To: design team
Subject: kick-off, companion robot for care homes

A care-home group wants a wheeled companion robot with a screen for a face and two simple arms without hands. It keeps residents company, carries video calls and comes when called. The group runs the robots itself, and its own handymen repair them, so a worn battery must be changed on site with hand tools. We plan 1,500 a year at a middle price.

What it must do:
- Stand about 1,100 mm tall, to face people in chairs. Stay within 500 x 500 mm on plan with the arms in any position, and weigh no more than 30 kg.
- Run 8 hours on a charge at an average draw of 35 W.
- Use the group's docks and plug-in chargers. They suit 25.6 V packs and give 3 A. A dock touches the robot from below at two points 220 mm apart, 140 mm behind its centre and 18 mm above the floor. The charger has a 5.5 x 2.1 mm barrel plug.
- Travel at 0.5 m/s, turn on the spot, climb 1:12 ramps and cross 10 mm door thresholds. It must stop before a stair.
- Show a picture at least 230 mm across the diagonal. Turn the face 40 degrees to either side without moving the base, look level, and look up by 25 degrees.
- Wave, with each arm rising at least 80 degrees forward from hanging.
- Survive residents who push, twist or hold the head and arms. These must give way to a hand and not break.
- Have a stop button that halts all motion.

It works indoors on hard floors and short carpet, and is wiped down daily.

We have our own sheet-metal, machining, welding and assembly shops. Regular suppliers do plastics, rubber, castings, springs, extrusions, coatings, circuit boards and cable sets.

## Design

**What tips it, and what carries it**

A tall robot on a small base is first a question of balance. I take 25 kg, or 245 N, and a hand pushing at the top of the head, 1.1 m up.

The simplest base has two driven wheels behind and one caster in front. Under a round skirt of 500 mm, with wheels 160 mm to each side and 95 mm back and the caster 195 mm ahead, the nearest tipping line passes 94 mm from the centre. It also swings its nose when it turns. I prefer the driven wheels on the centre line, 304 mm apart, with four casters at 155 mm before and behind. This turns on the spot inside a smaller skirt. With the casters swivelled the worst way, its nearest tipping line is at 117 mm diagonally and 140 mm straight ahead. Taken as rigid, the robot tips at 245 x 0.117 / 1.1 = 26 N diagonally and 31 N straight ahead. That is still low, and the footprint sets it.

Six wheels on a rigid chassis would lift the driven pair off the floor. On a 10 mm threshold the body rises 5.5 mm at the axle, and at the foot of a 1:12 ramp 6.4 mm. So the driven wheels are sprung, with 6.7 mm of travel down and 5.5 mm up. Separate swing arms would let the body roll on its springs, and driving torque would change the tyre load. I put both drives in one bent steel cradle that slides straight up and down on two 16 mm shafts in linear bearings. Each spring gives 2.83 N/mm x 13 mm = 37 N. With the cradle's own weight, each tyre presses with about 55 N.

On the ramp the robot needs 245 x sin 4.76° = 20 N. The tyres hold 2 x 55 x 0.4 = 44 N. Each wheel then needs 10 N x 0.07 m = 0.7 N m, and its 30 W, 30:1 gearmotor is rated at 1.5 N m.

Hanging the wheel on the gearbox shaft would save parts. But then the gearbox's own bearings would take every shock from the floor, and a worn one would mean a new gearmotor. So a 12 mm axle runs in two 6001 bearings in a turned aluminium housing, and a jaw coupling joins it to the motor. The wheel is dished over the housing, which puts the tyre's middle between the two bearing centres.

For stairs, eight drop sensors look down at 35 degrees from under the skirt's hem. The two foremost see the floor about 150 mm ahead of the trailing front casters. At 3000 rpm and 30:1 the drives could reach 0.733 m/s, from which braking at 44 / 25 = 1.76 m/s² takes 153 mm, plus 7 mm for one reading. That is farther than the sensors see, and with ballast to 30 kg it would grow to 183 + 7 = 190 mm, so the motion board caps the speed at 0.5 m/s. At 25 kg the robot then stops in 71 + 5 = 76 mm.

**Frame and energy**

The docks fix the pack voltage. Lithium iron phosphate cells at 25.6 V and 12 Ah hold 307 Wh, which is 8.8 hours at 35 W. The pack stands on the chassis between the posts, where its 3 kg keeps the centre of mass low.

I could let the covers carry the head. A cracked cover would then be a structural repair, which is wrong for this owner. Four 20 mm aluminium profiles on a 6.35 mm steel plate carry everything instead. A 31 N push at the head pulls 31 x 1.0 / 0.13 / 2 = 120 N on a post foot, little for an M5 screw. All four posts are drilled alike. Decks, bars and brackets are laser-cut sheet, bent where needed, so they need no tools of their own.

**A head and arms that people will grab**

The head turns on a hollow aluminium spindle in two 6806 bearings. With only 45 degrees each way, the neck loom can twist inside the 22 mm bore, and I need no slip ring. A brass pinion drives an acetal gear at 3:1. The drive gives about 1 N m, and nothing has to hold the head against gravity.

Tilt does have to hold. I estimate the head at 2.4 kg, asking for up to 1.7 N m. A spur gearmotor would need a brake or constant current, so I take a self-locking worm gearmotor rated at 2 N m. It cannot be driven backwards, so a pushed head would load its teeth.

Each joint therefore gets a spring-loaded friction clutch. With fibre washers at a friction of 0.25:
- Arm: 0.25 x 2 faces x 160 N x 14 mm = 1.1 N m, or 6 N at the tip.
- Pan: 0.25 x 2 x 201 N x 6.1 mm x 3 (gear ratio) = 1.8 N m.
- Tilt: 0.25 x 2 x 323 N x 15.7 mm = 2.5 N m, and 3.0 at a friction of 0.3.

Each shoulder has a bus servo rated at 0.8 N m. An arm of half a kilogram with its weight 0.1 m out asks for 0.5 N m. The servo turns an 8 mm shaft in two 608 bearings. A sideways push on the arm bends this shaft and no clutch relieves it, so it is 42CrMo4.

**Covers**

Thermoformed sheet would be cheap to tool, but it gives no screw bosses, lips or ledges on the inside. At 1,500 a year I injection-mould the covers, mostly in ABS, with 3 mm walls on the body and 2.5 mm on the head and arms. The body splits into front and back at the widest line, so each half leaves its mould in one direction. The black panels lie on 6 mm ledges and are bonded. The front shell, the rear shell and the V-shaped surround are each fed through a tab that another panel later hides. The body's cover screws float at least 1.25 mm each way to take up shrinkage.

**Wiring, assembly and service**

Power, motion and motor boards stand on a deck behind the rear posts. The computer sits behind the screen, so display and camera leads cross no joint. Motor looms run down the rear posts, and the screened sensor cables down the front ones. Plug pairs let the base ring come off.

Assembly goes upward from the chassis: drive cradle, casters, battery, boards, base ring, shoulders and pan unit. The head is built and wired on the bench and lowered into the pan bearings. Then come the front cover, the back cover, the hubs and the arms.

To change the battery, the handyman takes out four hatch screws, unplugs the pack and removes one tray screw. The strap stays tight, because the lowest rear bar stands in front of its nuts. Even if its 60 x 22 mm of foam presses at 30 kPa, that is only 40 N. With the pack's own 30 N and a friction of 0.5, a pull of 0.5 x (40 + 70) = 55 N slides the pack out backwards.

**Against the memo**

- Height: met, 1,100 mm at rest and 1,111 with the head leaned right back.
- Plan: met, 442 x 446 mm (500 x 500 once the base moves out), also with the arms raised.
- Mass: 25 kg by estimate against 30, which the ballast then fills; to be weighed.
- Running time: 8.8 hours by calculation with a new pack; the 35 W average is to be tested. Once the pack has lost 9% of its capacity it falls short of 8 hours, so it needs more cells, or the group must say how early it will renew it.
- Docks and chargers: met, with a 25.6 V pack, 4 A fuses for the 3 A, contacts 220 mm apart, 140 mm back and 18 mm up, and a 5.5 x 2.1 mm socket.
- Speed and turning: met, 0.5 m/s as capped, and it turns about its own centre.
- Ramp: met in the dry. With ballast to 30 kg it needs 24 N, or 0.9 N m a wheel against 1.5. At the foot each spring loses 2.83 x 6.4 = 18 N, and the tyres still hold 2 x 37 x 0.4 = 30 N. Half the grip is too little, so stronger wheel springs must also cover wet ramps and the drag of short carpet, which is to be measured.
- Threshold: missed from standstill. The front casters carry about 67 N, and a 25 mm radius wheel needs 67 x 1.33 = 89 N to climb 10 mm, against 44 N of grip. With ballast to 30 kg they carry (294 - 110) / 2 = 92 N and need 122 N. Crossing at speed is to be tested. On that edge the driven wheels themselves need a grip of 0.6, so softer tyres and stronger wheel springs have to be worked out. So must the wheel drives, because even 89 N asks each for 89 x 0.07 / 2 = 3.1 N m, twice its rating.
- Stairs: about 76 mm to stop against 150 mm of sight; to be tested on wet floors. Even at 30 kg the capped speed gives 85 + 5 = 90 mm in the dry. Half the grip would make that 170 + 5 = 175 mm, too far, so the stronger wheel springs are needed here too.
- Screen: met, 217 x 136 mm, or 256 mm across.
- Face: met, 45 degrees to each side, and from level to 30 degrees up.
- Arms: met, 90 degrees forward.
- Giving way: missed for sideways pushes and at the ends of travel, where shafts and stops must take the load. Sprung arm mounts and stops must yield there, at loads still to be worked out. Within the travel it is to be tested, because slip follows the washers' friction. Below about 0.17 the head would sink.
- Stop button: met for the wheels on the level and for the head. It cuts the supply to every motor and leaves the computer on. Missed on a ramp, where the robot may creep. Whether a raised arm sinks without power is to be tested.
- Battery change: met by calculation, with hand tools through the hatch and a pull of 55 N. The pull, and the new pack's way in under the foam, are to be tested.
- Daily wiping: not shown. Disinfectants can crack ABS, so the group must name its cleaners for a test on the covers. The upper vents open onto the motion board and need a drip guard.
- Calls: camera, microphones, speakers and Wi-Fi are drawn; how it finds whoever calls it has to be worked out.
- Price: not costed; moulds, parts and assembly have to be priced for 1,500 a year.

I accept none of the weak spots that remain. A firm push at the head tips the robot: wheels and casters must move out to fill the 500 mm allowed, with ballast up to 30 kg. With 27 mm more on each side, less about 10 mm for a contact edge, the nearest tipping line lies at 117 + 27 - 10 = 134 mm. That still gives only about 294 x 0.134 / 1.1 = 36 N, so a push test must decide. It has no bumper switches and relies on sonars and a chest sensor, so the skirt needs a contact edge that stops the wheels. It has no holding brake: shorted motors slow it, but on a 1:12 ramp it may creep at an estimated 25 mm/s. Each wheel drive needs a spring-applied brake, and the cradle room for it. The tilt motor has little in hand: its 2 N m carries a head of 2.8 kg at most, so the head must be weighed and, if heavier, given a stronger gearmotor. A scratched bonded panel means replacing the panels it is glued to, so for the handymen's sake screws or clips must take the place of the glue.

**It can still fall on someone**

The model that follows has none of these changes yet. Base, contact edge, brakes, wheel springs, sprung arm mounts and stops, the motion board's drip guard, and the push and wet-floor tests hold up its release, even for trials with residents; the rest holds up only the series.

design.py (build123d, millimetres) builds the pieces and their assembly, and ends with product, the parts list, where each made piece names the folder of its shop programs. Its other words: bodies: what moves as one, the first standing still; joins: how the copies of a body hold; joints: a tree, each at 0 in the pose drawn; stops: copies that meet at the end of a range; couples: gears, screws, belts and cables; rolls: how it runs on the floor; springs: their two ends; order: each copy with the way it comes from, and how far; show: about six seconds of the product at work; along: threaded on before the wire is fixed; yearly: how many are made in a year; spec: the ratings, loads, sizes and flows of such a product; drives: what moves each axis; harnesses: wires and cables with their ends, holds and runs, cut to length; tolerances: datums, sizes and fits that matter, by piece. Part 1 of 5:

FILE: design.py
"""Companion robot with a screen head, two flippers and a differential drive."""

import math
from functools import cache

from build123d import *


# ---------------------------------------------------------------- sizes of the covers

WALL = 3.0  # body covers
THIN_WALL = 2.5  # head, neck and flippers
WELL_WALL = 2.0  # screw wells in the head and the flippers
SEAM = 0.5  # gap between two covers
LAP = 6  # width of the rebate in which one cover lies on the next
BOND = 0.1  # bond line in a rebate
DRAFT = 1.5
RIB_ROOT = 0.75  # radius at the foot of ribs and bosses; walls meet in a radius of half their thickness
PORT_RIM = 0.3  # step round a funnelled port
# The screws of the body covers float 1.25 each way under captive washers, for shrinkage and bonding: the back's wells are sized as for M5
COVER_WELL, COVER_HOLE = 5, 6

# A row of a sculpted shape: height, half width, depth toward -y, depth toward +y, and how full each half is (2 is an ellipse).
BODY = (
    (30, 208, 224, 222, 2.0, 2.0),
    (85, 210, 223, 222, 2.0, 2.0),
    (145, 206, 214, 216, 2.0, 2.0),
    (220, 185, 193, 192, 2.0, 2.0),
    (300, 164, 174, 165, 2.1, 2.0),
    (380, 163, 169, 159, 2.2, 2.0),
    (460, 172, 177, 164, 2.35, 2.05),
    (535, 180, 192, 171, 2.45, 2.1),
    (600, 186, 201, 175, 2.5, 2.1),
    (660, 189, 195, 175, 2.55, 2.1),
    (708, 186, 180, 170, 2.6, 2.1),
    (746, 176, 161, 160, 2.65, 2.1),
    (772, 156, 139, 145, 2.6, 2.1),
    (787, 124, 111, 121, 2.5, 2.1),
    (795, 84, 78, 84, 2.3, 2.1),
    (799, 40, 40, 40, 2.1, 2.1),
)
HEM_Z = 72  # lower edge of the skirt at the side seam
HEM_LINE_Z, HEM_LINE = 79, 0.5
NECK_R = 52
NAPE_PORT_AT, NAPE_PORT_D, NAPE_THROAT = (70, 42), 13, 6
# Lips of the front covers reach under the back covers. Each spans two angles along the side seam, seen from the middle of the chest
LIP, LIP_FOCUS_Z = 4, 650
SHELL_LIPS, SURROUND_LIPS, INSERT_LIPS = ((-70, -39.5), (22, 28)), ((33.5, 40.5),), ((46.5, 67),)
# Ribs of the rear shell reach behind the front shell's edge: their heights, and their depth, least thickness and reach
SEAM_RIBS_Z, SEAM_RIB = range(95, 500, 80), (7, 1.4, 4)
# The sprue of a large cover stands on a hidden tab in its opening: its height, and how far up the tab runs out into the wall
FRONT_GATE, SURROUND_GATE, REAR_GATE, GATE_W, GATE_HOLE = (434, -26), (630, -24), (300, 17), 24, 8

# Edges of the black panels, from the middle to the shoulder seam. Their faces lean toward a point inside the body.
FRONT_FOCUS, BACK_FOCUS = (0, 120, 650), (0, -120, 705)
V_EDGE = ((0, -172, 416), (24, -172, 425), (48, -172, 445), (79, -172, 482), (103, -171, 523), (123, -166, 565), (140, -156, 604),
          (153, -143, 645), (163, -124, 685), (170, -96, 718), (175, -52, 743), (175, 0, 750), (175, 25, 751))
INSERT_EDGE = ((0, -201, 616), (30, -200, 618), (61, -195, 627), (90, -186, 644), (113, -172, 671), (131, -152, 702), (141, -130, 730),
               (148, -101, 755), (149, -60, 772), (143, 0, 780), (138, 25, 781))
YOKE_EDGE = ((0, 173, 565), (50, 167, 577), (100, 147, 615), (142, 115, 668), (165, 72, 722), (175, 0, 750), (175, -25, 750))
NAPE_EDGE = ((0, 171, 695), (50, 163, 703), (95, 138, 730), (125, 95, 762), (139, 48, 777), (143, 0, 780), (145, -25, 779))

ROLL, ROLL_Z = (10, 1.3), (715, 765)  # the V surround rolls down to the chest insert: width and depth, and where that runs out
EMBLEM_D, EMBLEM_Z = 80, 702
CHEST_EYE_D, CHEST_EYE_Z = 14, 593
STICKER, STICKER_AT, STICKER_SLOPE, STICKER_T = (216, 64), (0, -135, 772), 38, 0.4

SHOULDER_Y, SHOULDER_Z = -20, 630
HUB_R, HUB_Z = 101, 615  # black shoulder socket
HUB_FLAT_X, HUB_BOSS_X, HUB_BOSS_R = 177, 181, 58
# Ribs on the back of a hub carry its rim: how many spokes, their depth and least thickness, and the radii of the rings that tie them
HUB_SPOKES, HUB_RIB_H, HUB_RIB_T, HUB_RINGS = 12, 20, 1.4, (66, 21)
HUB_RELIEF = 2.5  # of the spokes that bridge the stop's slot
ARM_X = 193  # seam between a flipper's halves
ARM_OUTER = ((-5, 77.5, 199, 77.5, 2.4, 2), (0, 77, 198.5, 77, 2.4, 2), (5, 76.5, 193, 76.5, 2.4, 2), (9, 75, 177, 75, 2.35, 2),
             (12.5, 72.5, 153, 72.5, 2.3, 2), (15, 69, 130, 69, 2.25, 2), (17, 65, 110, 65, 2.2, 2), (18.6, 60.5, 92, 60.5, 2.15, 2),
             (20, 55.5, 75, 55.5, 2.1, 2), (21.1, 50.5, 61, 50.5, 2.05, 2), (22, 45, 47, 45, 2, 2))
ARM_DEPTH = 7  # of the inner half
ARM_JOINT = 70  # from the shoulder to where the white cover ends
ARM_CAP_R, ARM_PORT_R = 49, 40
ARM_COLLAR, ARM_COLLAR_WALL = 8.5, 1.5  # round the port under the cap
ARM_BEAD, ARM_SKIRT = ARM_COLLAR + 0.7, ARM_COLLAR + 3.5
ARM_SLIT, ARM_TONGUE = 1.5, 24  # slits in the cap's skirt, and the angle between two of them
ARM_END_SCREW = (0, -170, -1)  # draws the two halves together near the tip
ARM_POSE = {"left": 58, "right": -46}  # forward of hanging
ARM_RANGE = (-50, 90)

# The head has its origin in the glass, on the seam between its shells: y is up and z points out of the screen.
SCREEN = (217, 136)
SCREEN_AT, SCREEN_LEAN, SCREEN_Y = (0, -122, 984), 20, 10
HEAD = (
    (-252, 16, 12, 10, 2.3, 2.1),
    (-248, 46, 36, 26, 2.4, 2.1),
    (-236, 80, 63, 45, 2.6, 2.1),
    (-212, 113, 88, 66, 2.9, 2.1),
    (-174, 143, 103, 89, 3.2, 2.1),
    (-130, 161, 109, 108, 3.45, 2.1),
    (-88, 167, 111, 121, 3.5, 2.15),
    (-52, 163, 111, 130, 3.5, 2.45),
    (-22, 155, 110.5, 134, 3.55, 3.1),
    (-4, 151, 109, 133, 3.6, 3.4),
    (12, 146, 106.5, 130.5, 3.65, 3.5),
)
FACE_BACK, FACE_FRONT, FACE_LIP = -16, 6, 4
BEZEL = (145, 104.5, 128.5, 3.6, 3.45)
BEZEL_CROWN, BEZEL_CROWN_R = 11, 3000
BEZEL_LEAD = 0.8  # chamfer at the bezel's foot, which clears the round corner of its seat
BEVEL, BEVEL_CORNER, BEVEL_BLEND = 22, 14, 10  # degrees of the slope round the screen, and the radii of its corners and its crest
STRIP, STRIP_Y = (120, 20), SCREEN_Y + 102
WINDOW, WINDOW_Y = (50, 15), SCREEN_Y - 98
PANE_Z, PANE_T = 7, 2
LENS_X, LENS_D, LAMP_D, GESTURE_X, GESTURE_D = 20, 17, 8, 10.5, 9
MIC_Y, MIC_Z, MIC_D = (20, 34), -5.5, 7
CHIN_EDGE = ((5, -75), (-60, -48), (-120, -31))  # y, z
CHIN_TILT, CHIN_LAND_Z = 3.5, -67  # the band's rear corners are lands for its gate, square to the mould's pull
GRILLE_Y, GRILLE_Z = -48, -148
CROWN_SCREWS, CROWN_SEAT_Z, CROWN_SEAT_W = ((7.5, 13.5), (-7.5, 13.5)), (-250.5, -247), 30  # at the back of the head
TILT_Z, NECK_BALL_R = 880, 88
NECK_GAP, NECK_LAND = 2, 1  # body and head clear the neck, and the edge under the head is blunt
COLLAR_Z = (786, 868)

RING = (200, 216)  # half axes of the base ring at its top
RING_Z = (20, 76)
RING_DRAFT = 3
SONAR_Z, SONAR_PITCH, SONAR_D, SONAR_MOUTH, SONAR_STEP = 47, 26, 16, 20, 33

# ---------------------------------------------------------------- sizes of what the covers hide

PLATE, SHEET, ALU = 3.04, 1.52, 1.9  # stock gauges; every bend has an inner radius of one thickness
M3, M4, M5, M5_CLOSE = 3.4, 4.5, 5.5, 5.2  # clearance holes
PITCH = {3: 0.5, 4: 0.7, 5: 0.8, 6: 1.0, 8: 1.25, 22: 1.0, 30: 1.5}
CLINCH = {3: (4.2, 6.3, 1.5)}  # self-clinching nuts: hole, body and height
PRESS = 0.01  # of a bearing in its housing
LINING = 1  # friction washers of the slip clutches
CAPTIVE = 0.8  # washers that come on their screws
BOARD_T, BOARD_CORNER, BOARD_HOLE, STANDOFF, STANDOFF_D = 1.6, 2, 3.2, 8, 4.2

WHEEL_R, RIM_R, WHEEL_W, WHEEL_WEB, WHEEL_FILLET, WHEEL_HUB_D, WHEEL_RIB_R = 70, 65, 30, 8.5, 1.25, 21, 36
CHASSIS_Z, CHASSIS_R, CHASSIS_T, EARTH_AT = 100, 195, 6.35, (-115, 104)
CHASSIS_TOP = CHASSIS_Z + CHASSIS_T
# Both drives lie in one cradle, which slides straight up and down in two linear bearings: driving and braking don't change the tyres' load.
CRADLE_X, CRADLE_Y, CRADLE_Z, BUMP = 106, 50, 40, 5.5
GUIDE_AT, GUIDE_D, GUIDE_L, GUIDE_THREAD, DROOP_BUFFER = (82, -34), 16, 145, 16, 5
GUIDE_BEARING, GUIDE_FLANGE, GUIDE_PCD, GUIDE_SEAT = (28, 70), (37, 48, 6), 38, 1.9  # LMK16LUU
GUIDE_TOP = CRADLE_Z + PLATE + GUIDE_L
DROOP = round(GUIDE_TOP - DROOP_BUFFER - CHASSIS_TOP - GUIDE_BEARING[1], 2)  # casters on a 10 mm threshold take 5.5 of it
MOTOR_X, MOTOR_L, MOTOR_PCD, MOTOR_PILOT = CRADLE_X - PLATE, 98, 35, 25
WHEEL_HOUSING_L, WHEEL_HOUSING_D, WHEEL_SPIGOT, SPIGOT_L = 51, 44, 27.5, 2.8
WHEEL_X = CRADLE_X + WHEEL_HOUSING_L  # where the hub meets the outer bearing
WHEEL_HUB_L, WHEEL_HUB_BARE = 13, 2.5
TRACK = 2 * (WHEEL_X + WHEEL_WEB) + WALL - WHEEL_W  # rim and tyre end flush with the web, clear of the side sonars
AXLE_D, AXLE_L, AXLE_STUB, AXLE_FLAT, AXLE_COLLAR, AXLE_THREAD = 12, 39.5, (8, 9), (3, 8), (16, 11), 11
KEY, KEY_AT, KEY_FLOOR, KEY_TOP = (10, 4), 33.5, 3.5, 7.8
AXLE_X = WHEEL_X - 16 - AXLE_COLLAR[1]
COUPLING, COUPLING_HUB, COUPLING_SCREWS = (20, 25), 8.5, (4, 21)  # each shaft fills its hub, and leaves 8 for the jaws and the spider
COUPLING_X = AXLE_X + COUPLING_HUB - COUPLING[1]
DIAGONALS, UPRIGHT, HOUSING_THREAD = (45, 135, 225, 315), (90, 270), 8.5
SPRING_D, SPRING_WIRE, SPRING_COILS, SPRING_FREE = 22, 2, 7, 70
SPRING_L = CHASSIS_Z - CRADLE_Z - PLATE
CASTER_X, CASTER_Y, CASTER_H, CASTER_R, CASTER_TRAIL, CASTER_HOLES = 42, 155, 68, 25, 15, 38
CASTER_FEET, CASTER_SWEEP = (92, 8), 42.5
RING_CUPS, GROMMET_AT, SENSOR_GROMMET_AT, CONTACT_AT = (122, 92), (58, 100), (92, -92), (110, 140)
FLOOR_TOP, CONTACT_L, CONTACT_THREAD, CONTACT_NUT = RING_Z[0] + WALL, 12, 10, 3.2
SENSOR_FOOT, SONAR_FEET = 10, (29, -15)
EYE_Z, EYE_D, EYE_SCREW, EYE_SOCKET, DROP_DIP, DOCK_SPREAD = 64.5, 6, 7.5, (0, -8, 13), 35, 6

BATTERY, BATTERY_ROD_X, BATTERY_ROD, TRAY_SCREW_Y = (77, 181, 167), 50, 190, 95.5
PAD, PAD_T, PAD_GAP = (60, 22, 3), 4.5, 3  # foam over the battery and behind the display, squeezed by a third
BATTERY_TOP = CHASSIS_TOP + SHEET + BATTERY[2]
POST, POST_X, POST_Y, DECK_Z = 20, 75, 65, 715
POST_FACE = POST_Y + POST / 2
POST_L, POST_CORE, POST_THREAD = DECK_Z - CHASSIS_TOP, 4.2, 15
DECK_TOP = DECK_Z + PLATE
BAR_X, BAR_SPACER, HATCH_POST_X, HATCH_POST = 133, 42, 45, 60
FRONT_BARS = ((330, 0), (535, BAR_SPACER), (672, BAR_SPACER))  # height, and distance from the posts
REAR_BARS = ((287, 0), (497, SHEET), (690, 0))
BRACKET_X, BRACKET_Y, BRACKET_HOLES, BRACKET_FEET, BRACKET_Z = 87, 155, 23, (15, 19), (150, 135)
HATCH, HATCH_Z = (156, 208), 202
STOP_Z, STOP_Y, SWITCH_Z, SWITCH_Y, JACK_Z, JACK_Y = 632, 164, 530, 160, 350, 153

BOARD_DECK_W, BOARD_DECK_Z, BOARD_DECK_SCREWS = 216, (300, 652), (391, 632)
LOOM_X, LOOM_TIES, TOP_TIES, TOP_TIE_Z = 102, (310, 392, 470, 520, 600), (48, 24, -24, -48), 632
POWER_BOARD, MOTION_BOARD, MOTOR_BOARD = (156, 76), (156, 80), (120, 70)
DECK_BOARD_Z, DECK_WINDOW, POWER_WING, MOTION_WING = (346, 438, 565), (90, 58), 36, 18
LED_BOARD, LED_BOARD_Y, LED_HOLES = (112, 44), -160, 51
CHEST_SEAT_Y, CHEST_HOLES = -184, 16
CHEST_EYE_Y = -201.1
TIE_MOUNT, TIE_MOUNT_H = 12.5, 4
BOARD_EDGE = 4  # from a board's edges to its holes

SHOULDER_X, SHOULDER_HOUSING_L, SHOULDER_PCD, SERVO_PILOT = 138, 40, 30, 19
SHOULDER_SCREWS, SERVO_EARS, SERVO_EAR_T, SERVO_RELIEF = 18, ((-15, 0), (37, 0)), 2.5, (4, 1.5)
SHOULDER_END = SHOULDER_X + SHOULDER_HOUSING_L
ARM_SHAFT_X, ARM_SHAFT_HEAD, ARM_SHAFT_L, ARM_FLAT, ARM_THREAD = SHOULDER_X + 2, 14, 62, (3, 24), 9.5
ARM_SHAFT_D, ARM_SHAFT_HEAD_D, ARM_SHAFT_BORE, ARM_SET = 8, 14, (6, 11), 5.5
# The flipper's hub turns on a sleeve between two friction washers. A circlip holds the spring 8.5 short of free, at 160 N, and it slips at about 1 N m.
# The clutch is built on the bench and needs no setting. After a slip, the servo finds its zero again at the stop.
CLUTCH_D, CLUTCH_SPRING, CIRCLIP_GROOVE = 36, (20, 26, 11.5), (13.4, 1.1)
SLEEVE_D, SLEEVE_L, SLEEVE_NOSE, SLEEVE_FLANGE, SLEEVE_FLAT = 14, 35, (12, 6), 8.5, (6, 4.5)
SLEEVE_BORE, SLEEVE_MOUTH, SLEEVE_RELIEF, SLEEVE_WASHER = (8.04, 3.02), 9, (8.5, 11), (4.3, 12, 1.6)
ARM_HUB_D, ARM_HUB_L, ARM_HUB_BORE, ARM_HUB_FLANGE, ARM_HUB_FLAT, ARM_HUB_PCD = 19, 20, 14.04, (48, 3), (8.5, 4), 42
SPINE_Z = SHOULDER_END + SLEEVE_FLANGE + LINING + ARM_HUB_FLANGE[1] - ARM_X
PRESSURE_Z = SLEEVE_FLANGE + LINING + ARM_HUB_FLANGE[1] + PLATE + CLUTCH_SPRING[2]  # along the sleeve
CIRCLIP_Z = PRESSURE_Z + PLATE + LINING + SHEET
SPINE = ((9, -145), (34, -70), (36, 10), (9, 66))
ARM_STOP_R, ARM_STOP_D, ARM_STOP_L, TIP_RECESS = 45, 10, 8, 7
COVER_SCREWS, TIP_SCREWS = ((0, 56), (-26, -52), (26, -52)), ((-18, -84), (18, -84), (0, -135))

MODULE, PINION_TEETH, GEAR_TEETH, GEAR_W, BACKLASH = 1, 20, 60, 7, 0.2
PAN_CENTRES = MODULE * (PINION_TEETH + GEAR_TEETH) / 2
GEAR_Z, SPINDLE_Z, SPINDLE_BORE, SPINDLE_FLAT = 701, (692, 789), 22, 13.5
PAN_HOUSING_L, PAN_LIP, PAN_RANGE, SPINDLE_D, SPINDLE_RELIEF = 62, 3, 45, 30, (27.8, 3.15)
PAN_PCD, PAN_SCREWS = 48, (45, 135, 195, 345)
PAN_DOWEL, DECK_DOWEL, PAN_PILOT, PAN_WAVE = (2.5, 8), 2.53, 7, 2
# The locknut clamps metal only: spacer, stop plate, spacer, inner rings. The gear is screwed under the plate, whose lug meets two steel posts.
SPACER_BORE, SPACER_D, GEAR_WEB, GEAR_PCD = 30.1, 33.6, 2.8, 43
STOP_PLATE_R, PAN_LUG, PAN_STOP_R = 26.5, (12, 42), 38
PINION_W, PINION_BORE = 6, 8.03
PINION_HEAD, PINION_SHAFT_L, PINION_SHAFT_BORE, PINION_FLAT, PAN_CLUTCH_D = (15, 5), 31.5, (4, 8), 19, 16
PINION_STUD, PINION_THREAD = (5, 11), 9.9
PAN_SPRING_D, PAN_SPRING_WIRE, PAN_SPRING_COILS, PAN_SPRING_FREE = 13.5, 2.2, 4, 22
PAN_SPRING_L = PINION_SHAFT_L - PINION_HEAD[1] - 2 * LINING - PINION_W - SHEET
NECK_PCD, NECK_SCREWS, NECK_SPIGOT = 60, (60, 120, 240, 300), 27
PAN_SPACER, SPINDLE_THREAD, SPINDLE_FLAT_L, NECK_FLANGE = PAN_HOUSING_L - PAN_LIP - PAN_WAVE - 14, 10, 26.5, 7
COLLAR_SCREW_Y, HOME_Y, HOME_HOLES, PAN_MOTOR_HOLES = 41, -54, 11, 8.5
YOKE_X, TILT_HOUSING_L, TILT_PCD, TRUNNION_PCD, EAR_X = 36, 11.5, 40, 46, 52
YOKE_W, YOKE_TAB, YOKE_TIE_Z, YOKE_SEAT, TILT_PILOT = 52, 24, 826, 25, 12
TRUNNION_X = YOKE_X + TILT_HOUSING_L - 7.5
TRUNNION_L, TRUNNION_BORE, TRUNNION_D, TRUNNION_SET = EAR_X + PLATE + LINING + 3 - TRUNNION_X, (8.06, 3.03), 23, 9.9
TRUNNION_FLANGE, TRUNNION_MOUTH, MAGNET_SEAT, SHOULDER_SCREW = 38, 8.9, (10.1, 1), (4, 20)
TILT_SPRING_D, TILT_SPRING_WIRE, TILT_SPRING_COILS, TILT_SPRING_FREE = 7.4, 1.4, 4, 14.4
TILT_SPRING_L = SHOULDER_SCREW[1] - 2 * LINING - 3 - PLATE
BUFFER_AT, BUFFER_H = 25, 3
TRIPLE, TRUNNION_SCREWS = (0, 90, 180), (30, 150, 270)
TILT_MOTOR_HOLES = ((-12, -27), (12, -27), (-12, -37), (12, -37))
TILT_RANGE, OVERRUN = (-10, 20), 3  # up, down
PAN_STOP_ANGLE = PAN_RANGE + OVERRUN + math.degrees(math.asin((PAN_LUG[0] + ARM_STOP_D) / 2 / PAN_STOP_R))

HEAD_PLACE = Location(SCREEN_AT, (90 - SCREEN_LEAN, 0, 0)) * Pos(0, -SCREEN_Y, 0)
_, AXIS_Y, AXIS_Z = (HEAD_PLACE.inverse() * Pos(0, 0, TILT_Z)).position  # the tilt axis in the head
DISPLAY, DISPLAY_SOCKET, CARRIER_Z = (230, 150, 6), (52, 52), -9
CARRIER_BACK = CARRIER_Z - ALU
BEZEL_SCREWS = tuple((x, SCREEN_Y + y) for x in (-133, 133) for y in (-45, 48))
FRAME_SCREWS = tuple((x, SCREEN_Y + y) for x in (-78, 78) for y in (-98, 100))
CARRIER_STUDS = tuple((x, 14) for x in (-92, -36, 36, 92))
CAMERA_HOLES, GESTURE_HOLES, MIC_X = 36, 24, 132
FACE_SENSOR_SCREWS = tuple((s * x, y) for x, y in ((CAMERA_HOLES, STRIP_Y), (GESTURE_HOLES, WINDOW_Y)) for s in (1, -1))
EAR_SCREWS = tuple((x, AXIS_Z + z) for x in (EAR_X + 16, -EAR_X - 16) for z in (-19, 19))
CHIN_CUPS = ((-92, -66), (92, -66), (-105, -168), (105, -168))
SPEAKER, SPEAKER_X, SPEAKER_Y, SPEAKER_Z, SPEAKER_EARS = (66, 45, 16), 130, GRILLE_Y / 2, -110, 39
DUCT, DUCT_WALL, SPEAKER_GASKET = (62.6, 42.6, 4), 1.5, ((66, 45, 4), (55, 35, 3))
MIC_GASKET, MIC_INLET, MIC_THROAT, MIC_EDGE, MIC_LEAN, MIC_TURN = (24, 6, 1), 2.5, 4, (12.8, 0, 2.1), 12, 2.5
AERIAL, AERIAL_AT = (30, 6, 12), (104, 0, -140)
COMPUTER_BOARD, COMPUTER_Z, CORE, SINK = (160, 72), -58, (55, 40, 3), (40, 52, 25)


# ---------------------------------------------------------------- features, each added to the part that is being built

X, Y, Z = Vector(1, 0, 0), Vector(0, 1, 0), Vector(0, 0, 1)
CUT, KEEP = Mode.SUBTRACT, Mode.INTERSECT
FAR = 900


def tan(degrees):
    return math.tan(math.radians(degrees))


def polar(radius, degrees):
    return radius * math.cos(math.radians(degrees)), radius * math.sin(math.radians(degrees))


def circle_of(diameter, angles):
    return [polar(diameter / 2, a) for a in angles]


def corners(x, y):
    return [(x, y), (x, -y), (-x, -y), (-x, y)]


def pair(x, *rest):
    return [(x, *rest), (-x, *rest)]


def board_holes(size):
    return corners(size[0] / 2 - BOARD_EDGE, size[1] / 2 - BOARD_EDGE)


POWER_HOLES = board_holes(POWER_BOARD) + [(x + POWER_WING, y) for x, y in board_holes(POWER_BOARD) if x < 0]
MOTION_HOLES = board_holes((MOTION_BOARD[0] - 2 * MOTION_WING, MOTION_BOARD[1]))
DECK_BOARD_HOLES = (POWER_HOLES, MOTION_HOLES, board_holes(MOTOR_BOARD))
COMPUTER_HOLES = board_holes(COMPUTER_BOARD) + [(-5, BOARD_EDGE - COMPUTER_BOARD[1] / 2)]  # the fifth takes the push on the service socket


def seat(point, way=Z, across=None):
    """A place whose z points along way."""
    way = Vector(way)
    return Plane(point, x_dir=across or (Y if abs(way.X) > 0.9 else X), z_dir=way).location


def box(xs, ys, zs, mode=Mode.ADD):
    """A block between limits; a single number reaches as far to both sides."""
    spans = [sorted(s) if isinstance(s, tuple) else (-s, s) for s in (xs, ys, zs)]
    with Locations(tuple(low for low, _ in spans)):
        Box(*(high - low for low, high in spans), align=Align.MIN, mode=mode)


def peg(point, way, d, length, draft=0.0, mode=Mode.ADD):
    """A cylinder from point along way, which widens by the draft."""
    with Locations(seat(point, way)):
        foot = (Align.CENTER, Align.CENTER, Align.MIN)
        if draft:
            Cone(d / 2, d / 2 + length * tan(draft), length, align=foot, mode=mode)
        else:
            Cylinder(d / 2, length, align=foot, mode=mode)


def holes(points, d, depth, plane=Plane.XY):
    """Holes from a plane along its normal."""
    with Locations([plane.location * Pos(*p) for p in points]):
        Cylinder(d / 2, depth, align=(Align.CENTER, Align.CENTER, Align.MIN), mode=CUT)


def turned(profile, mode=Mode.ADD):
    """A body of revolution about z, from (radius, z) corners."""
    with BuildSketch(Plane.XZ) as half:
        with BuildLine():
            Polyline(*profile, close=True)
        make_face()
    revolve(half.sketch, Axis.Z, mode=mode)


def folded(middle, t, span, plane=Plane.XZ):
    """A strip of sheet along the corners of its middle line, reaching over span along the plane's normal."""
    with BuildSketch(plane.offset(span[0])) as side:
        with BuildLine():
            FilletPolyline(*middle, radius=1.5 * t)
        trace(line_width=t)
    extrude(side.sketch, span[1] - span[0], dir=plane.z_dir)


def d_shape(d, flat, zs, mode=Mode.ADD, draft=0.0):
    """A shaft or bore along z with a flat at y = flat."""
    with BuildSketch(Plane.XY.offset(zs[0])) as outline:
        Circle(d / 2)
        with Locations((0, flat)):
            Rectangle(d, d, align=(Align.CENTER, Align.MIN), mode=CUT)
    extrude(outline.sketch, zs[1] - zs[0], taper=-draft, mode=mode)


def rooted(feature, radius):
    """Adds a feature, and rounds the corners in which it meets the part."""
    add(feature)
    if radius:
        fillet(edges(Select.NEW), radius)


def bosses(seats, way, screw, inside, reach=60, root=0):
    """Cored bosses for thread-forming screws, from their seats along way to the wall round the solid inside."""
    with BuildPart() as posts:
        for point in seats:
            peg(point, way, 2 * screw + 0.2, reach, 0.6)
            peg(point, way, 0.8 * screw, reach, -0.5, CUT)
        add(inside, mode=KEEP)
    rooted(posts.part, root)


def tapped(points, d, depth, plane=Plane.XY):
    """Blind threads, drilled three pitches deeper."""
    holes(points, d, depth, plane)
    holes(points, d - PITCH[d], depth + 3 * PITCH[d], plane)


def wells(seats, way, screw, inside, wall, reach, root=0):
    """Wells that sink screw heads: each floor lies on its seat, and the well opens along way."""
    mouth = 2 * screw + 1.5
    with BuildPart() as cups:
        for point in seats:
            peg(point, way, mouth + 2 * wall, reach, 1)
        add(inside, mode=KEEP)
    rooted(cups.part, root)
    for point in seats:
        peg(Vector(point) + way * wall, way, mouth, reach, 1, CUT)
        peg(point, way, screw + 0.6, wall, mode=CUT)


def funnels(ports, d, throat):
    """Ports that narrow from the skin to a throat. Each is its middle, and the skin's normal there."""
    for middle, out in ports:
        rim, depth = middle - out * PORT_RIM, (d - throat) / 2 / tan(59)
        peg(rim, out, d, 1, mode=CUT)
        peg(rim, -out, d, depth, -59, CUT)
        peg(middle, -out, throat, WALL + 1, mode=CUT)


# ---------------------------------------------------------------- sculpted shapes


def section(z, half, front, back, n_front, n_back, lean=0.0):
    """One row as a face. Each half leans in from the seam at y = 0 by the slope lean, which is its draft."""
    edges, steps = [], 16
    for depth, n in ((-front, n_front), (back, n_back)):
        points = []
        for k in range(steps + 1):
            c, s = math.cos(math.pi * k / steps), math.sin(math.pi * k / steps) * (0 < k < steps)
            full = (abs(c) ** n + s ** n) ** (-1 / n)
            points.append(Vector(c * full * (half - lean * abs(depth) * s * full * (1 - s * full)), s * full * depth, z))
        ways = [Vector(-lean * abs(depth), way * depth, 0) * (math.pi / steps) for way in (1, -1)]
        edges.append(Edge.make_spline(points, ways, parameters=list(range(steps + 1)), scale=False))
    return Face(Wire(edges))


@cache
def hull(rows, inset=0.0, draft=0.0):
    """The solid through the rows, or the one that lies inset inside it."""
    faces = []
    for k, row in enumerate(rows):
        slopes = []
        for i in (1, 2, 3):
            chords = [Vector(b[i] - a[i], b[0] - a[0]) for a, b in zip(rows, rows[1:])][max(k - 1, 0):k + 1]
            slopes.append(sum((c / c.length ** 2 for c in chords), Vector()).normalized())
        rise = inset * slopes[0].X
        sizes = [size - (inset - rise * slope.X) / slope.Y for size, slope in zip(row[1:4], slopes)]
        faces.append(section(row[0] + rise, *sizes, *row[4:], tan(draft) / max(slopes[0].Y, 0.3)))
    with BuildPart() as solid:
        loft(faces)
    return solid.part


def body(inset=0.0):
    return hull(BODY, inset, DRAFT)


def head(inset=0.0):
    return hull(HEAD, inset, DRAFT)


@cache
def fan(edge, focus, grow=0.0):
    """The room that a panel takes, seen from its focus; grow widens it along the skin."""
    focus, points = Vector(focus), [Vector(-x, y, z) for x, y, z in edge[:0:-1]] + [Vector(p) for p in edge]
    way, far = math.copysign(1, focus.Y), []
    for k, p in enumerate(points):
        along = points[min(k + 1, len(points) - 1)] - points[max(k - 1, 0)]
        ray = p + along.cross(p - focus).normalized() * (way * grow) - focus
        far.append(focus + ray * (400 / abs(ray.Y)))
    with BuildPart() as room:
        frame = [far[-1], *(Vector(p.X, p.Y, 2000) for p in (far[-1], far[0])), far[0]]
        steps = [sum((b - a).length for a, b in zip(points[:k], points[1:])) for k in range(len(points))]
        mouth = Face(Wire([Edge.make_spline(far, parameters=steps), *(Edge.make_line(a, b) for a, b in zip(frame, frame[1:]))]))
        loft([mouth, scale(mouth, 0.1, about=focus, mode=Mode.PRIVATE)], ruled=True)
    return room.part


def rebate(room, core):
    """What is left of room without core."""
    with BuildPart() as layer:
        add(room)
        add(core, mode=CUT)
    return layer.part


def opening(room):
    """Cuts the opening for a panel, and leaves the inner half of the wall as a ledge. room(grow) is the panel's room."""
    add(room(-LAP), mode=CUT)
    add(rebate(room(SEAM / 2), body((WALL + BOND) / 2)), mode=CUT)


def panel(room):
    """Keeps a panel, with the outer half of the wall as a lip that lies on the ledge."""
    add(room(-SEAM / 2), mode=KEEP)
    add(rebate(body((WALL - BOND) / 2), room(-LAP - SEAM)), mode=CUT)


def v_room(grow):
    return fan(V_EDGE, FRONT_FOCUS, grow)


def insert_room(grow):
    return fan(INSERT_EDGE, FRONT_FOCUS, grow)


def yoke_room(grow):
    return fan(YOKE_EDGE, BACK_FOCUS, grow)


def nape_room(grow):
    return fan(NAPE_EDGE, BACK_FOCUS, grow)


def emblem_room(grow):
    with BuildPart() as room:
        peg((0, -140, EMBLEM_Z), -Y, EMBLEM_D - 2 + 2 * grow, 80, DRAFT)
    return room.part


def hatch_room(grow):
    with BuildPart() as room:
        with BuildSketch(Plane((0, 130, HATCH_Z), X, Y)):
            RectangleRounded(HATCH[0] + 2 * grow, HATCH[1] + 2 * grow, 20 + grow)
        extrude(amount=110, taper=-1)
    return room.part


@cache
def body_half(way):
    """The wall of the body's front (-1) or back (1), from the hem to the neck."""
    with BuildPart() as half:
        with BuildSketch(Plane.YZ):
            with BuildLine():
                Polyline((way * SEAM / 2, HEM_Z), (way * 300, HEM_Z - 300 * tan(0.7)), (way * 300, FAR), (way * SEAM / 2, FAR), close=True)
            make_face()
        extrude(amount=300, both=True)
        add(body(), mode=KEEP)
        add(body(WALL), mode=CUT)
        peg((0, 0, 770), Z, 2 * (NECK_R + NECK_GAP), 50, mode=CUT)
        peg((-300, 0, HUB_Z), X, 2 * (HUB_R + SEAM), 600, mode=CUT)
    return half.part


@cache
def hem_line(depth=HEM_LINE):
    """The fine V groove round the skirt."""
    sizes = [body().find_intersection_points(Axis(way * FAR + Z * HEM_LINE_Z, -way))[0][0].dot(way) for way in (X, -Y, Y)]
    with BuildPart() as groove:
        box(300, 300, (HEM_LINE_Z - 1.5, HEM_LINE_Z + 1.5))
        loft([section(HEM_LINE_Z + z, *(size - depth + abs(z) for size in sizes), *BODY[1][4:], tan(DRAFT)) for z in (-2, 0, 2)], ruled=True, mode=CUT)
    return groove.part


@cache
def seam_line():
    """Points along the inner edge of the left side seam: their angle, their place, and the way out through the wall."""
    edge, line = body(WALL).edges().sort_by(Axis.X)[-1], []
    for k in range(901):
        p, normal = edge @ (k / 900), (edge % (k / 900)).cross(Y)
        ray = p - Z * LIP_FOCUS_Z
        line.append((math.degrees(math.atan2(ray.Z, ray.X)), p, normal * math.copysign(1, normal.dot(X + Z))))
    return line


def seam_strip(span, sections, longer, mode):
    """A strip along both side seams. A section is its y, and how far its two edges lie outside the wall's inner face."""
    within = [k for k, (angle, _, _) in enumerate(seam_line()) if span[0] < angle < span[1]]
    start, length = within[0] - longer, within[-1] - within[0] + 2 * longer
    steps = max(length // 15, 3)
    stations, faces = [seam_line()[start + length * k // steps] for k in range(steps + 1)], []
    for y, *offsets in sections:
        inner, outer = ([Vector(p.X, y, p.Z) + out * offset for _, p, out in stations] for offset in offsets)
        faces.append(Face(Wire([Edge.make_spline(inner), Edge.make_line(inner[-1], outer[-1]), Edge.make_spline(outer[::-1]), Edge.make_line(outer[0], inner[0])])))
    strip = loft(faces, ruled=True, mode=Mode.PRIVATE)
    add([strip, strip.mirror(Plane.YZ)], mode=mode)


def lips(spans):
    for span in spans:
        seam_strip(span, ((-1, 0.15, 1.5), (LIP, 0.35, 1.25)), 0, Mode.ADD)


def grooves(spans):
    for span in spans:
        seam_strip(span, ((0, -1, 1.65), (LIP + 0.6, -1, 1.45)), 1, CUT)


def seam_ribs():
    """Ribs that close the groove from inside, so that the lip holds both ways. Their tips lead the front's edge in."""
    depth, thickness, reach = SEAM_RIB
    for z in SEAM_RIBS_Z:
        _, p, out = min(seam_line(), key=lambda station: abs(station[1].Z - z))
        with BuildPart() as rib:
            with BuildSketch(Plane(p - Y * reach, out, Y)):
                Rectangle(2 * depth, thickness)
            extrude(amount=70, taper=-0.6)
            with BuildSketch(Plane(p, out, out.cross(Y))):
                Polygon((-2, -reach), (2 * depth, -reach), (2 * depth, LIP + 0.6), (-0.1, LIP + 0.6), (-0.2, -1), align=None)
            extrude(amount=thickness, both=True, mode=CUT)
            add(body(1), mode=KEEP)
        add([rib.part, rib.part.mirror(Plane.YZ)])


def gate_spot(gate, way):
    """Where the sprue meets the skin of the front (-1) or back (1), and the normal there."""
    return body().find_intersection_points(Axis((0, way * FAR, gate[0]), Y * -way))[0]


def gate_room(gate, way, grow, depth):
    """The outline of a gate's tab, from depth under the skin inward."""
    z, reach = gate
    with BuildPart() as room:
        with BuildSketch(Plane((0, way * 130, z + math.copysign(10, reach)), X, Y * way)):
            SlotOverall(42 + 2 * grow, GATE_W + 2 * grow, rotation=90)
        extrude(amount=100)
        add(body(depth), mode=KEEP)
    return room.part


def gate_tab(gate, way):
    """A tab as thick as the wall, through which the melt fans out into it."""
    spot, out = gate_spot(gate, way)
    with BuildPart() as tab:
        with Locations(seat(spot - out * (2 * WALL - 0.2), out)):
            Cone(GATE_HOLE / 2 + 2, abs(gate[1]), WALL, align=(Align.CENTER, Align.CENTER, Align.MIN))
        with Locations(seat(spot - out * (WALL - 0.2), out)):
            Cylinder(abs(gate[1]), 2, align=(Align.CENTER, Align.CENTER, Align.MIN))
        add(gate_room(gate, way, 0, WALL - 0.2), mode=KEEP)
    add(tab.part)


def degated(moulding, gate, way):
    """A cover whose sprue is bored away."""
    with BuildPart() as cover:
        add(moulding)
        peg((0, way * 130, gate[0]), Y * way, GATE_HOLE, 100, mode=CUT)
    return cover.part


# ---------------------------------------------------------------- body covers


def bar_seats(bars, way):
    return [p for z, off in bars for p in pair(BAR_X, way * (POST_FACE + off + PLATE), z)]


FRONT_SEATS = pair(BRACKET_X + BRACKET_HOLES, -BRACKET_Y, BRACKET_Z[0]) + bar_seats(FRONT_BARS, -1)
REAR_SEATS = pair(BRACKET_X + BRACKET_HOLES, BRACKET_Y, BRACKET_Z[1]) + bar_seats(REAR_BARS, 1)
HATCH_SEATS = pair(BRACKET_X - BRACKET_HOLES, BRACKET_Y, BRACKET_Z[1]) + pair(HATCH_POST_X, POST_FACE + PLATE + HATCH_POST, REAR_BARS[0][0])
STOP_WELL, SWITCH_WELL, JACK_WELL = ((0, STOP_Y, STOP_Z), 48), ((0, SWITCH_Y, SWITCH_Z), 30), ((0, JACK_Y, JACK_Z), 20)


def vents(count, z, length):
    # upright slots in the back
    with BuildSketch(Plane((0, 130, z), X, Y)) as slots:
        with GridLocations(8, 0, count, 1):
            SlotOverall(length, 3.5, rotation=90)
    extrude(slots.sketch, 100, mode=CUT)


def switch_well(point, d, root=0):
    # a round dent whose flat floor carries a switch
    with BuildPart() as cup:
        peg(Vector(point) - Y * THIN_WALL, Y, d + 2 * THIN_WALL, 30, 5)
        if root:
            fillet(cup.edges().sort_by(Axis.Y)[0], root + THIN_WALL)
        add(body(1), mode=KEEP)
    with BuildPart() as dent:
        peg(point, Y, d, 30, 5)
        if root:
            fillet(dent.edges().sort_by(Axis.Y)[0], root)
    rooted(cup.part, root)
    add(dent.part, mode=CUT)


@cache
def moulded_front_shell():
    with BuildPart() as shell:
        add(body_half(-1))
        add(hem_line(), mode=CUT)
        opening(v_room)
        bosses(FRONT_SEATS[:6], -Y, 3.5, body(1))
        lips(SHELL_LIPS)
        gate_tab(FRONT_GATE, -1)
    return shell.part


@cache
def make_front_shell():
    return degated(moulded_front_shell(), FRONT_GATE, -1)


def roll():
    """What the surround's rounded edge takes from its wall."""
    seam, (width, depth), faces = Edge.make_spline([(-x, y, z) for x, y, z in INSERT_EDGE[8:0:-1]] + list(INSERT_EDGE[:9])), ROLL, []
    for k in range(31):
        ray = seam @ (k / 30) - Vector(FRONT_FOCUS)
        spot, out = body().find_intersection_points(Axis(Vector(FRONT_FOCUS) + ray * 2, -ray))[0]
        lift = (depth + 0.5) * max(spot.Z - ROLL_Z[0], 0) / (ROLL_Z[1] - ROLL_Z[0])
        away = (seam % (k / 30)).cross(out).normalized()
        a, b, c, d, e = (spot + away * u + out * (h + lift) for u, h in ((-1.2, -depth), (width / 3, -depth / 4), (width, 0.25), (width, 3), (-1.2, 3)))
        faces.append(Face(Wire([Edge.make_three_point_arc(a, b, c), *Wire.make_polygon([c, d, e, a], close=False).edges()])))
    with BuildPart() as waste:
        loft(faces)
    return waste.part


@cache
def moulded_v_surround():
    with BuildPart() as surround:
        add(body_half(-1))
        panel(v_room)
        opening(insert_room)
        add(roll(), mode=CUT)
        bosses(FRONT_SEATS[6:], -Y, 3.5, body(1))
        bosses(pair(CHEST_HOLES, CHEST_SEAT_Y, CHEST_EYE_Z), -Y, 2.9, body(1))
        peg((0, -190, CHEST_EYE_Z), -Y, CHEST_EYE_D - 3, 20, mode=CUT)
        lips(SURROUND_LIPS)
        gate_tab(SURROUND_GATE, -1)
        add(gate_room(FRONT_GATE, -1, 1, WALL - 0.4), mode=CUT)
    return surround.part


@cache
def make_v_surround():
    return degated(moulded_v_surround(), SURROUND_GATE, -1)


@cache
def make_chest_insert():
    with BuildPart() as insert:
        add(body_half(-1))
        panel(insert_room)
        opening(emblem_room)
        bosses(pair(LED_HOLES, LED_BOARD_Y, EMBLEM_Z), -Y, 2.9, body(1))
        lips(INSERT_LIPS)
        add(gate_room(SURROUND_GATE, -1, 1, WALL - 0.4), mode=CUT)
    return insert.part


@cache
def make_emblem_disc():
    with BuildPart() as disc:
        add(body_half(-1))
        panel(emblem_room)
    return disc.part


STICKER_PLANE = Plane(STICKER_AT, X, (0, *polar(1, 90 + STICKER_SLOPE)))


@cache
def make_chest_sticker():
    with BuildPart() as sticker:  # a film formed to the chest instead of one stretched onto it
        with BuildSketch(STICKER_PLANE):
            RectangleRounded(*STICKER, 1.2)
        extrude(amount=45, both=True)
        add(body(-BOND / 2 - STICKER_T), mode=KEEP)
        add(body(-BOND / 2), mode=CUT)
    return sticker.part


@cache
def make_sensor_ring():
    r = CHEST_EYE_D / 2
    with BuildPart() as ring:
        turned([(4.2, -3), (r - 1.65, -3), (r - 1.55, 0), (r, 0), (r - 0.1, 0.8), (r - 0.8, 1.4), (4.6, 1.4), (4.25, 0.6)])
    return ring.part


@cache
def moulded_rear_shell():
    with BuildPart() as shell:
        add(body_half(1))
        add(hem_line(), mode=CUT)
        opening(yoke_room)
        add(hatch_room(SEAM), mode=CUT)
        wells(REAR_SEATS[:6], Y, COVER_WELL, body(1), THIN_WALL, 60)
        switch_well(*SWITCH_WELL, THIN_WALL / 2)
        box(9.6, (SWITCH_Y - 5, SWITCH_Y + 1), (SWITCH_Z - 6.45, SWITCH_Z + 6.45), CUT)  # panel cut-out of a 21 x 15 rocker switch
        switch_well(*JACK_WELL, THIN_WALL / 2)
        peg((0, JACK_Y + 1, JACK_Z), -Y, 8.2, 5, mode=CUT)  # for the M8 bush of a 5.5 x 2.1 socket
        vents(13, 450, 50)
        grooves(SHELL_LIPS)
        seam_ribs()
        gate_tab(REAR_GATE, 1)
    return shell.part


@cache
def make_rear_shell():
    return degated(moulded_rear_shell(), REAR_GATE, 1)


@cache
def make_back_yoke():
    with BuildPart() as yoke:
        add(body_half(1))
        panel(yoke_room)
        opening(nape_room)
        wells(REAR_SEATS[6:], Y, COVER_WELL, body(1), THIN_WALL, 60, RIB_ROOT)
        switch_well(*STOP_WELL, THIN_WALL / 2)
        peg((0, STOP_Y + 1, STOP_Z), -Y, 22.3, 5, mode=CUT)  # IEC 60947-5-1 mounting hole
        grooves(SURROUND_LIPS)
    return yoke.part


@cache
def moulded_nape_insert():
    """The nape insert before its two ports are drilled."""
    with BuildPart() as insert:
        add(body_half(1))
        panel(nape_room)
        grooves(INSERT_LIPS)
    return insert.part


def nape_ports():
    """The middle of each port, and the skin's normal there."""
    return [body().find_intersection_points(Axis(p, -Z))[0] for p in pair(*NAPE_PORT_AT, FAR)]


@cache
def make_nape_insert():
    with BuildPart() as insert:
        add(moulded_nape_insert())
        funnels(nape_ports(), NAPE_PORT_D, NAPE_THROAT)  # the throat takes no finger
    return insert.part


@cache
def make_service_hatch():
    with BuildPart() as hatch:  # the battery slides out behind it
        add(body_half(1))
        add(hatch_room(0), mode=KEEP)
        wells(HATCH_SEATS, Y, COVER_WELL, body(1), THIN_WALL, 70, RIB_ROOT)
        vents(11, 205, 40)
        add(gate_room(REAR_GATE, 1, 1, WALL - 0.6), mode=CUT)
    return hatch.part


@cache
def hub_form(inset):
    """The left flank of the body, flattened under the flipper, with the round boss of the shoulder."""
    with BuildPart() as form:
        add(body(inset))
        box((120, HUB_FLAT_X - inset), 140, (HUB_Z - 140, HUB_Z + 140), KEEP)
        peg((HUB_BOSS_X - inset, SHOULDER_Y, SHOULDER_Z), -X, 2 * (HUB_BOSS_R - 0.7 * inset), 12, 20)
    return form.part


HUB_SEAT = Plane((SHOULDER_END, SHOULDER_Y, SHOULDER_Z), Y, X)


def hub_ribs():
    """Two rings round the shoulder's housing, and spokes from the inner one to the rim."""
    crests, reach = HUB_SEAT.offset(-HUB_RIB_H), HUB_RIB_H + 1
    with BuildPart() as ribs:
        for r in HUB_RINGS:
            peg(crests.origin, X, 2 * r + HUB_RIB_T, reach, 0.6)
            peg(crests.origin, X, 2 * r - HUB_RIB_T, reach, -0.6, CUT)
        with BuildSketch(crests):
            with PolarLocations(min(HUB_RINGS), HUB_SPOKES, 180 / HUB_SPOKES):
                Rectangle(2 * HUB_R, HUB_RIB_T, align=(Align.MIN, Align.CENTER))
        extrude(amount=reach, taper=-0.6)
        add(hub_form(1), mode=KEEP)
        peg((HUB_BOSS_X, 0, HUB_Z), -X, 2 * HUB_R, 30, -20, KEEP)
    return ribs.part


def stop_slot():
    """The way of the flipper's stop screw through the hub's wall and over its spokes."""
    start, end = 270 - ARM_RANGE[1] - OVERRUN, 270 - ARM_RANGE[0] + OVERRUN
    with BuildPart() as slot:
        with BuildSketch(HUB_SEAT) as arc:
            SlotArc(Edge.make_circle(ARM_STOP_R, start_angle=start, end_angle=end), ARM_STOP_D)
        extrude(arc.sketch, WALL + 1)
        extrude(arc.sketch, -HUB_RELIEF, taper=10)
    return slot.part


@cache
def make_left_hub():
    with BuildPart() as hub:
        add(hub_form(0))
        peg((HUB_BOSS_X + 1, 0, HUB_Z), -X, 2 * HUB_R, 60, -0.6, KEEP)
        add(hub_form(WALL), mode=CUT)
        rooted(hub_ribs(), RIB_ROOT)
        with BuildSketch(HUB_SEAT):
            Circle(9.5)
            with PolarLocations(SHOULDER_PCD / 2, 4, 45):
                Circle(M4 / 2)
        extrude(amount=WALL, mode=CUT)
        add(stop_slot(), mode=CUT)
    return hub.part


@cache
def make_right_hub():
    return mirror(make_left_hub(), Plane.YZ)


def on_ring(angle):
    """A place on the base ring's skin, angle from straight ahead, with y outward."""
    x, y = polar(1, angle - 90)
    r = 1 / math.hypot(x / (RING[0] - 1.5), y / (RING[1] - 1.5))
    return Location((r * x, r * y, SONAR_Z), (0, 0, angle + 180))

def under_hem(angle):
    """A place high on the base ring's skin, angle from straight ahead, with y square to the wall."""
    (x, y), (a, b) = polar(1, angle - 90), (r + (EYE_Z - RING_Z[1]) * tan(RING_DRAFT) for r in RING)
    r = 1 / math.hypot(x / a, y / b)
    return Pos(r * x, r * y, EYE_Z) * Rot(0, 0, math.degrees(math.atan2(y / b ** 2, x / a ** 2)) - 90) * Rot(-RING_DRAFT, 0, 0)


SONARS = [on_ring(k * SONAR_STEP) for k in (2, 1, 0, -1, -2)]
SONARS += [on_ring(180 + k * SONAR_STEP) for k in (-1, 0, 1)]  # three more look backward
DOCK_EYES = [under_hem(180 + k * DOCK_SPREAD) for k in (-1, 1)]
DROPS = [under_hem(k * SONAR_STEP) for k in (1.5, 0.5, -0.5, -1.5)]  # between the sonars
DROPS += [under_hem(180 + k * SONAR_STEP) for k in (-1.5, -0.5, 0.5, 1.5)]
CASTER_AT = pair(CASTER_X, CASTER_Y) + pair(CASTER_X, -CASTER_Y)
SONAR_SEATS = [at * Pos(x, y, -SENSOR_FOOT) for at in SONARS for x, y in pair(*SONAR_FEET)]
SONAR_PORTS = [at * seat((x, 2, 0), -Y) for at in SONARS for x in (-SONAR_PITCH / 2, SONAR_PITCH / 2)]
RING_PORTS = [(at, SONAR_D + 0.5) for at in SONAR_PORTS]
RING_PORTS += [(at * seat((0, 2, z), -Y), d) for at in DOCK_EYES + DROPS for z, d in ((0, EYE_D + 0.3), (EYE_SCREW, M3))]


def ring_form(inset, top):
    with BuildPart() as form:
        for z in (RING_Z[0] + inset, top):
            with BuildSketch(Plane.XY.offset(z)):
                Ellipse(*(r - inset + (z - RING_Z[1]) * tan(RING_DRAFT) for r in RING))
        loft(ruled=True)
        fillet(form.faces().sort_by(Axis.Z)[0].edges(), 7 - inset)
    return form.part


RING_WELLS = [(x, y, CHASSIS_Z) for x, y in corners(*RING_CUPS)]


@cache
def moulded_ring():
    """The base ring before its sensor ports are drilled."""
    with BuildPart() as ring:
        add(ring_form(0, RING_Z[1]))
        add(ring_form(WALL, RING_Z[1] + 1), mode=CUT)
        wells(RING_WELLS, -Z, 4, ring_form(1, CHASSIS_Z + 1), WALL, 90, WALL / 2)
        bosses([at.position for at in SONAR_SEATS], -Z, 2.9, ring_form(1, RING_Z[1]), root=RIB_ROOT)
        with BuildSketch(Plane.XY.offset(RING_Z[0])):
            with Locations(pair(TRACK / 2, 0)):
                RectangleRounded(WHEEL_W + 8, 132, 5)
            with Locations(CASTER_AT):
                Circle(CASTER_SWEEP)
            with Locations((0, CASTER_Y), (0, -CASTER_Y)):
                Rectangle(2 * CASTER_X, CASTER_SWEEP)
            with Locations(pair(*CONTACT_AT)):
                Circle(M4 / 2)
        extrude(amount=WALL + 2 * RIB_ROOT, mode=CUT)
    return ring.part


def sonar_mouths():
    """The middle of each port's bevelled rim, and the skin's normal there."""
    skin = ring_form(0, RING_Z[1])
    return [skin.find_intersection_points(Axis(at))[0] for at in SONAR_PORTS]


@cache
def make_base_ring():
    with BuildPart() as ring:
        add(moulded_ring())
        for at, d in RING_PORTS:
            holes([(0, 0)], d, 10, Plane(at))
        funnels(sonar_mouths(), SONAR_MOUTH, SONAR_D - 2)
    return ring.part


# ---------------------------------------------------------------- flippers: z points away from the body, -y to the tip


def arm_tray(inset, top=0.0):
    _, half, tip, round_end, *fullness = ARM_OUTER[1]
    steps = ((inset - ARM_DEPTH, 3 + 0.5 * inset), (0.5 * inset - 4, 0.15 + inset), (top, inset))
    with BuildPart() as tray:
        loft([section(z, half - less, tip - less, round_end - less, *fullness) for z, less in steps], ruled=True)
    return tray.part


ARM_WELLS = [(x, y, SPINE_Z) for x, y in COVER_SCREWS] + [ARM_END_SCREW]


@cache
def make_arm_inner():
    with BuildPart() as inner:
        add(arm_tray(0))
        add(arm_tray(THIN_WALL, 1), mode=CUT)
        wells(ARM_WELLS, -Z, 2.9, arm_tray(1), WELL_WALL, 8)
        for y, d in ((0, ARM_HUB_FLANGE[0]), (-ARM_STOP_R, ARM_STOP_D)):  # clutch and stop pass through to the spine
            holes([(0, y)], d + 1.5, THIN_WALL, Plane.XY.offset(-ARM_DEPTH))
        holes(TIP_SCREWS, TIP_RECESS, 1, Plane.XY.offset(1.8 - ARM_DEPTH))  # room for the heads of the tip's screws
    return inner.part


def arm_outer(ys, screws, *more_seats):
    with BuildPart() as outer:
        add(hull(ARM_OUTER))
        box(100, ys, (BOND / 2, 40), KEEP)
        add(hull(ARM_OUTER, THIN_WALL), mode=CUT)
        bosses([*((x, y, SPINE_Z + PLATE) for x, y in screws), *more_seats], Z, 2.9, hull(ARM_OUTER, 1))
    return outer.part


@cache
def make_arm_cover():
    mouth = Z * ARM_OUTER[-1][0]
    with BuildPart() as cover:
        add(arm_outer((SEAM / 2 - ARM_JOINT, 100), COVER_SCREWS))
        peg(mouth - Z * ARM_COLLAR, Z, 2 * (ARM_PORT_R + ARM_COLLAR_WALL), ARM_COLLAR - 1, 1)
        peg(mouth, -Z, 2 * ARM_PORT_R, THIN_WALL, mode=CUT)
        peg(mouth - Z * THIN_WALL, -Z, 2 * ARM_PORT_R, ARM_COLLAR, 1, CUT)
    return cover.part


@cache
def make_arm_tip():
    return arm_outer((-220, -SEAM / 2 - ARM_JOINT), TIP_SCREWS, ARM_END_SCREW)


@cache
def make_arm_cap():
    r, skirt, bead = ARM_CAP_R, ARM_PORT_R - 0.1, ARM_PORT_R + 0.45
    with BuildPart() as cap:  # four tongues with short beads, ramped both ways, hold it over the clutch
        turned([(skirt - 0.6, 0.2 - ARM_COLLAR), (skirt, 0.2 - ARM_COLLAR), (bead, -ARM_BEAD), (skirt - 0.6, 0.2 - ARM_SKIRT)])
        box(r, 31, ARM_SKIRT, KEEP)
        box(r, 25, ARM_SKIRT, CUT)
        with BuildSketch(Plane.XZ):
            with BuildLine():
                TangentArc((0, 6), (r - 2, 3.3), tangent=(1, 0))
                ThreePointArc((r - 2, 3.3), (r - 0.6, 2.2), (r, 0))
                Polyline((r, 0), (skirt, 0), (skirt, -ARM_BEAD), (skirt - 0.3, -ARM_SKIRT), (skirt - 1.3, -ARM_SKIRT), (skirt - 1.5, 1.6))
                TangentArc((0, 3.5), (skirt - 1.5, 1.6), tangent=(1, 0))
                Line((0, 3.5), (0, 6))
            make_face()
        revolve(axis=Axis.Z)
        with BuildSketch():
            for s in (1, -1):
                with PolarLocations(ARM_PORT_R, 4, 45 + s * ARM_TONGUE / 2):
                    Rectangle(5, ARM_SLIT)
        extrude(amount=-ARM_SKIRT, taper=-1, mode=CUT)
    return cap.part
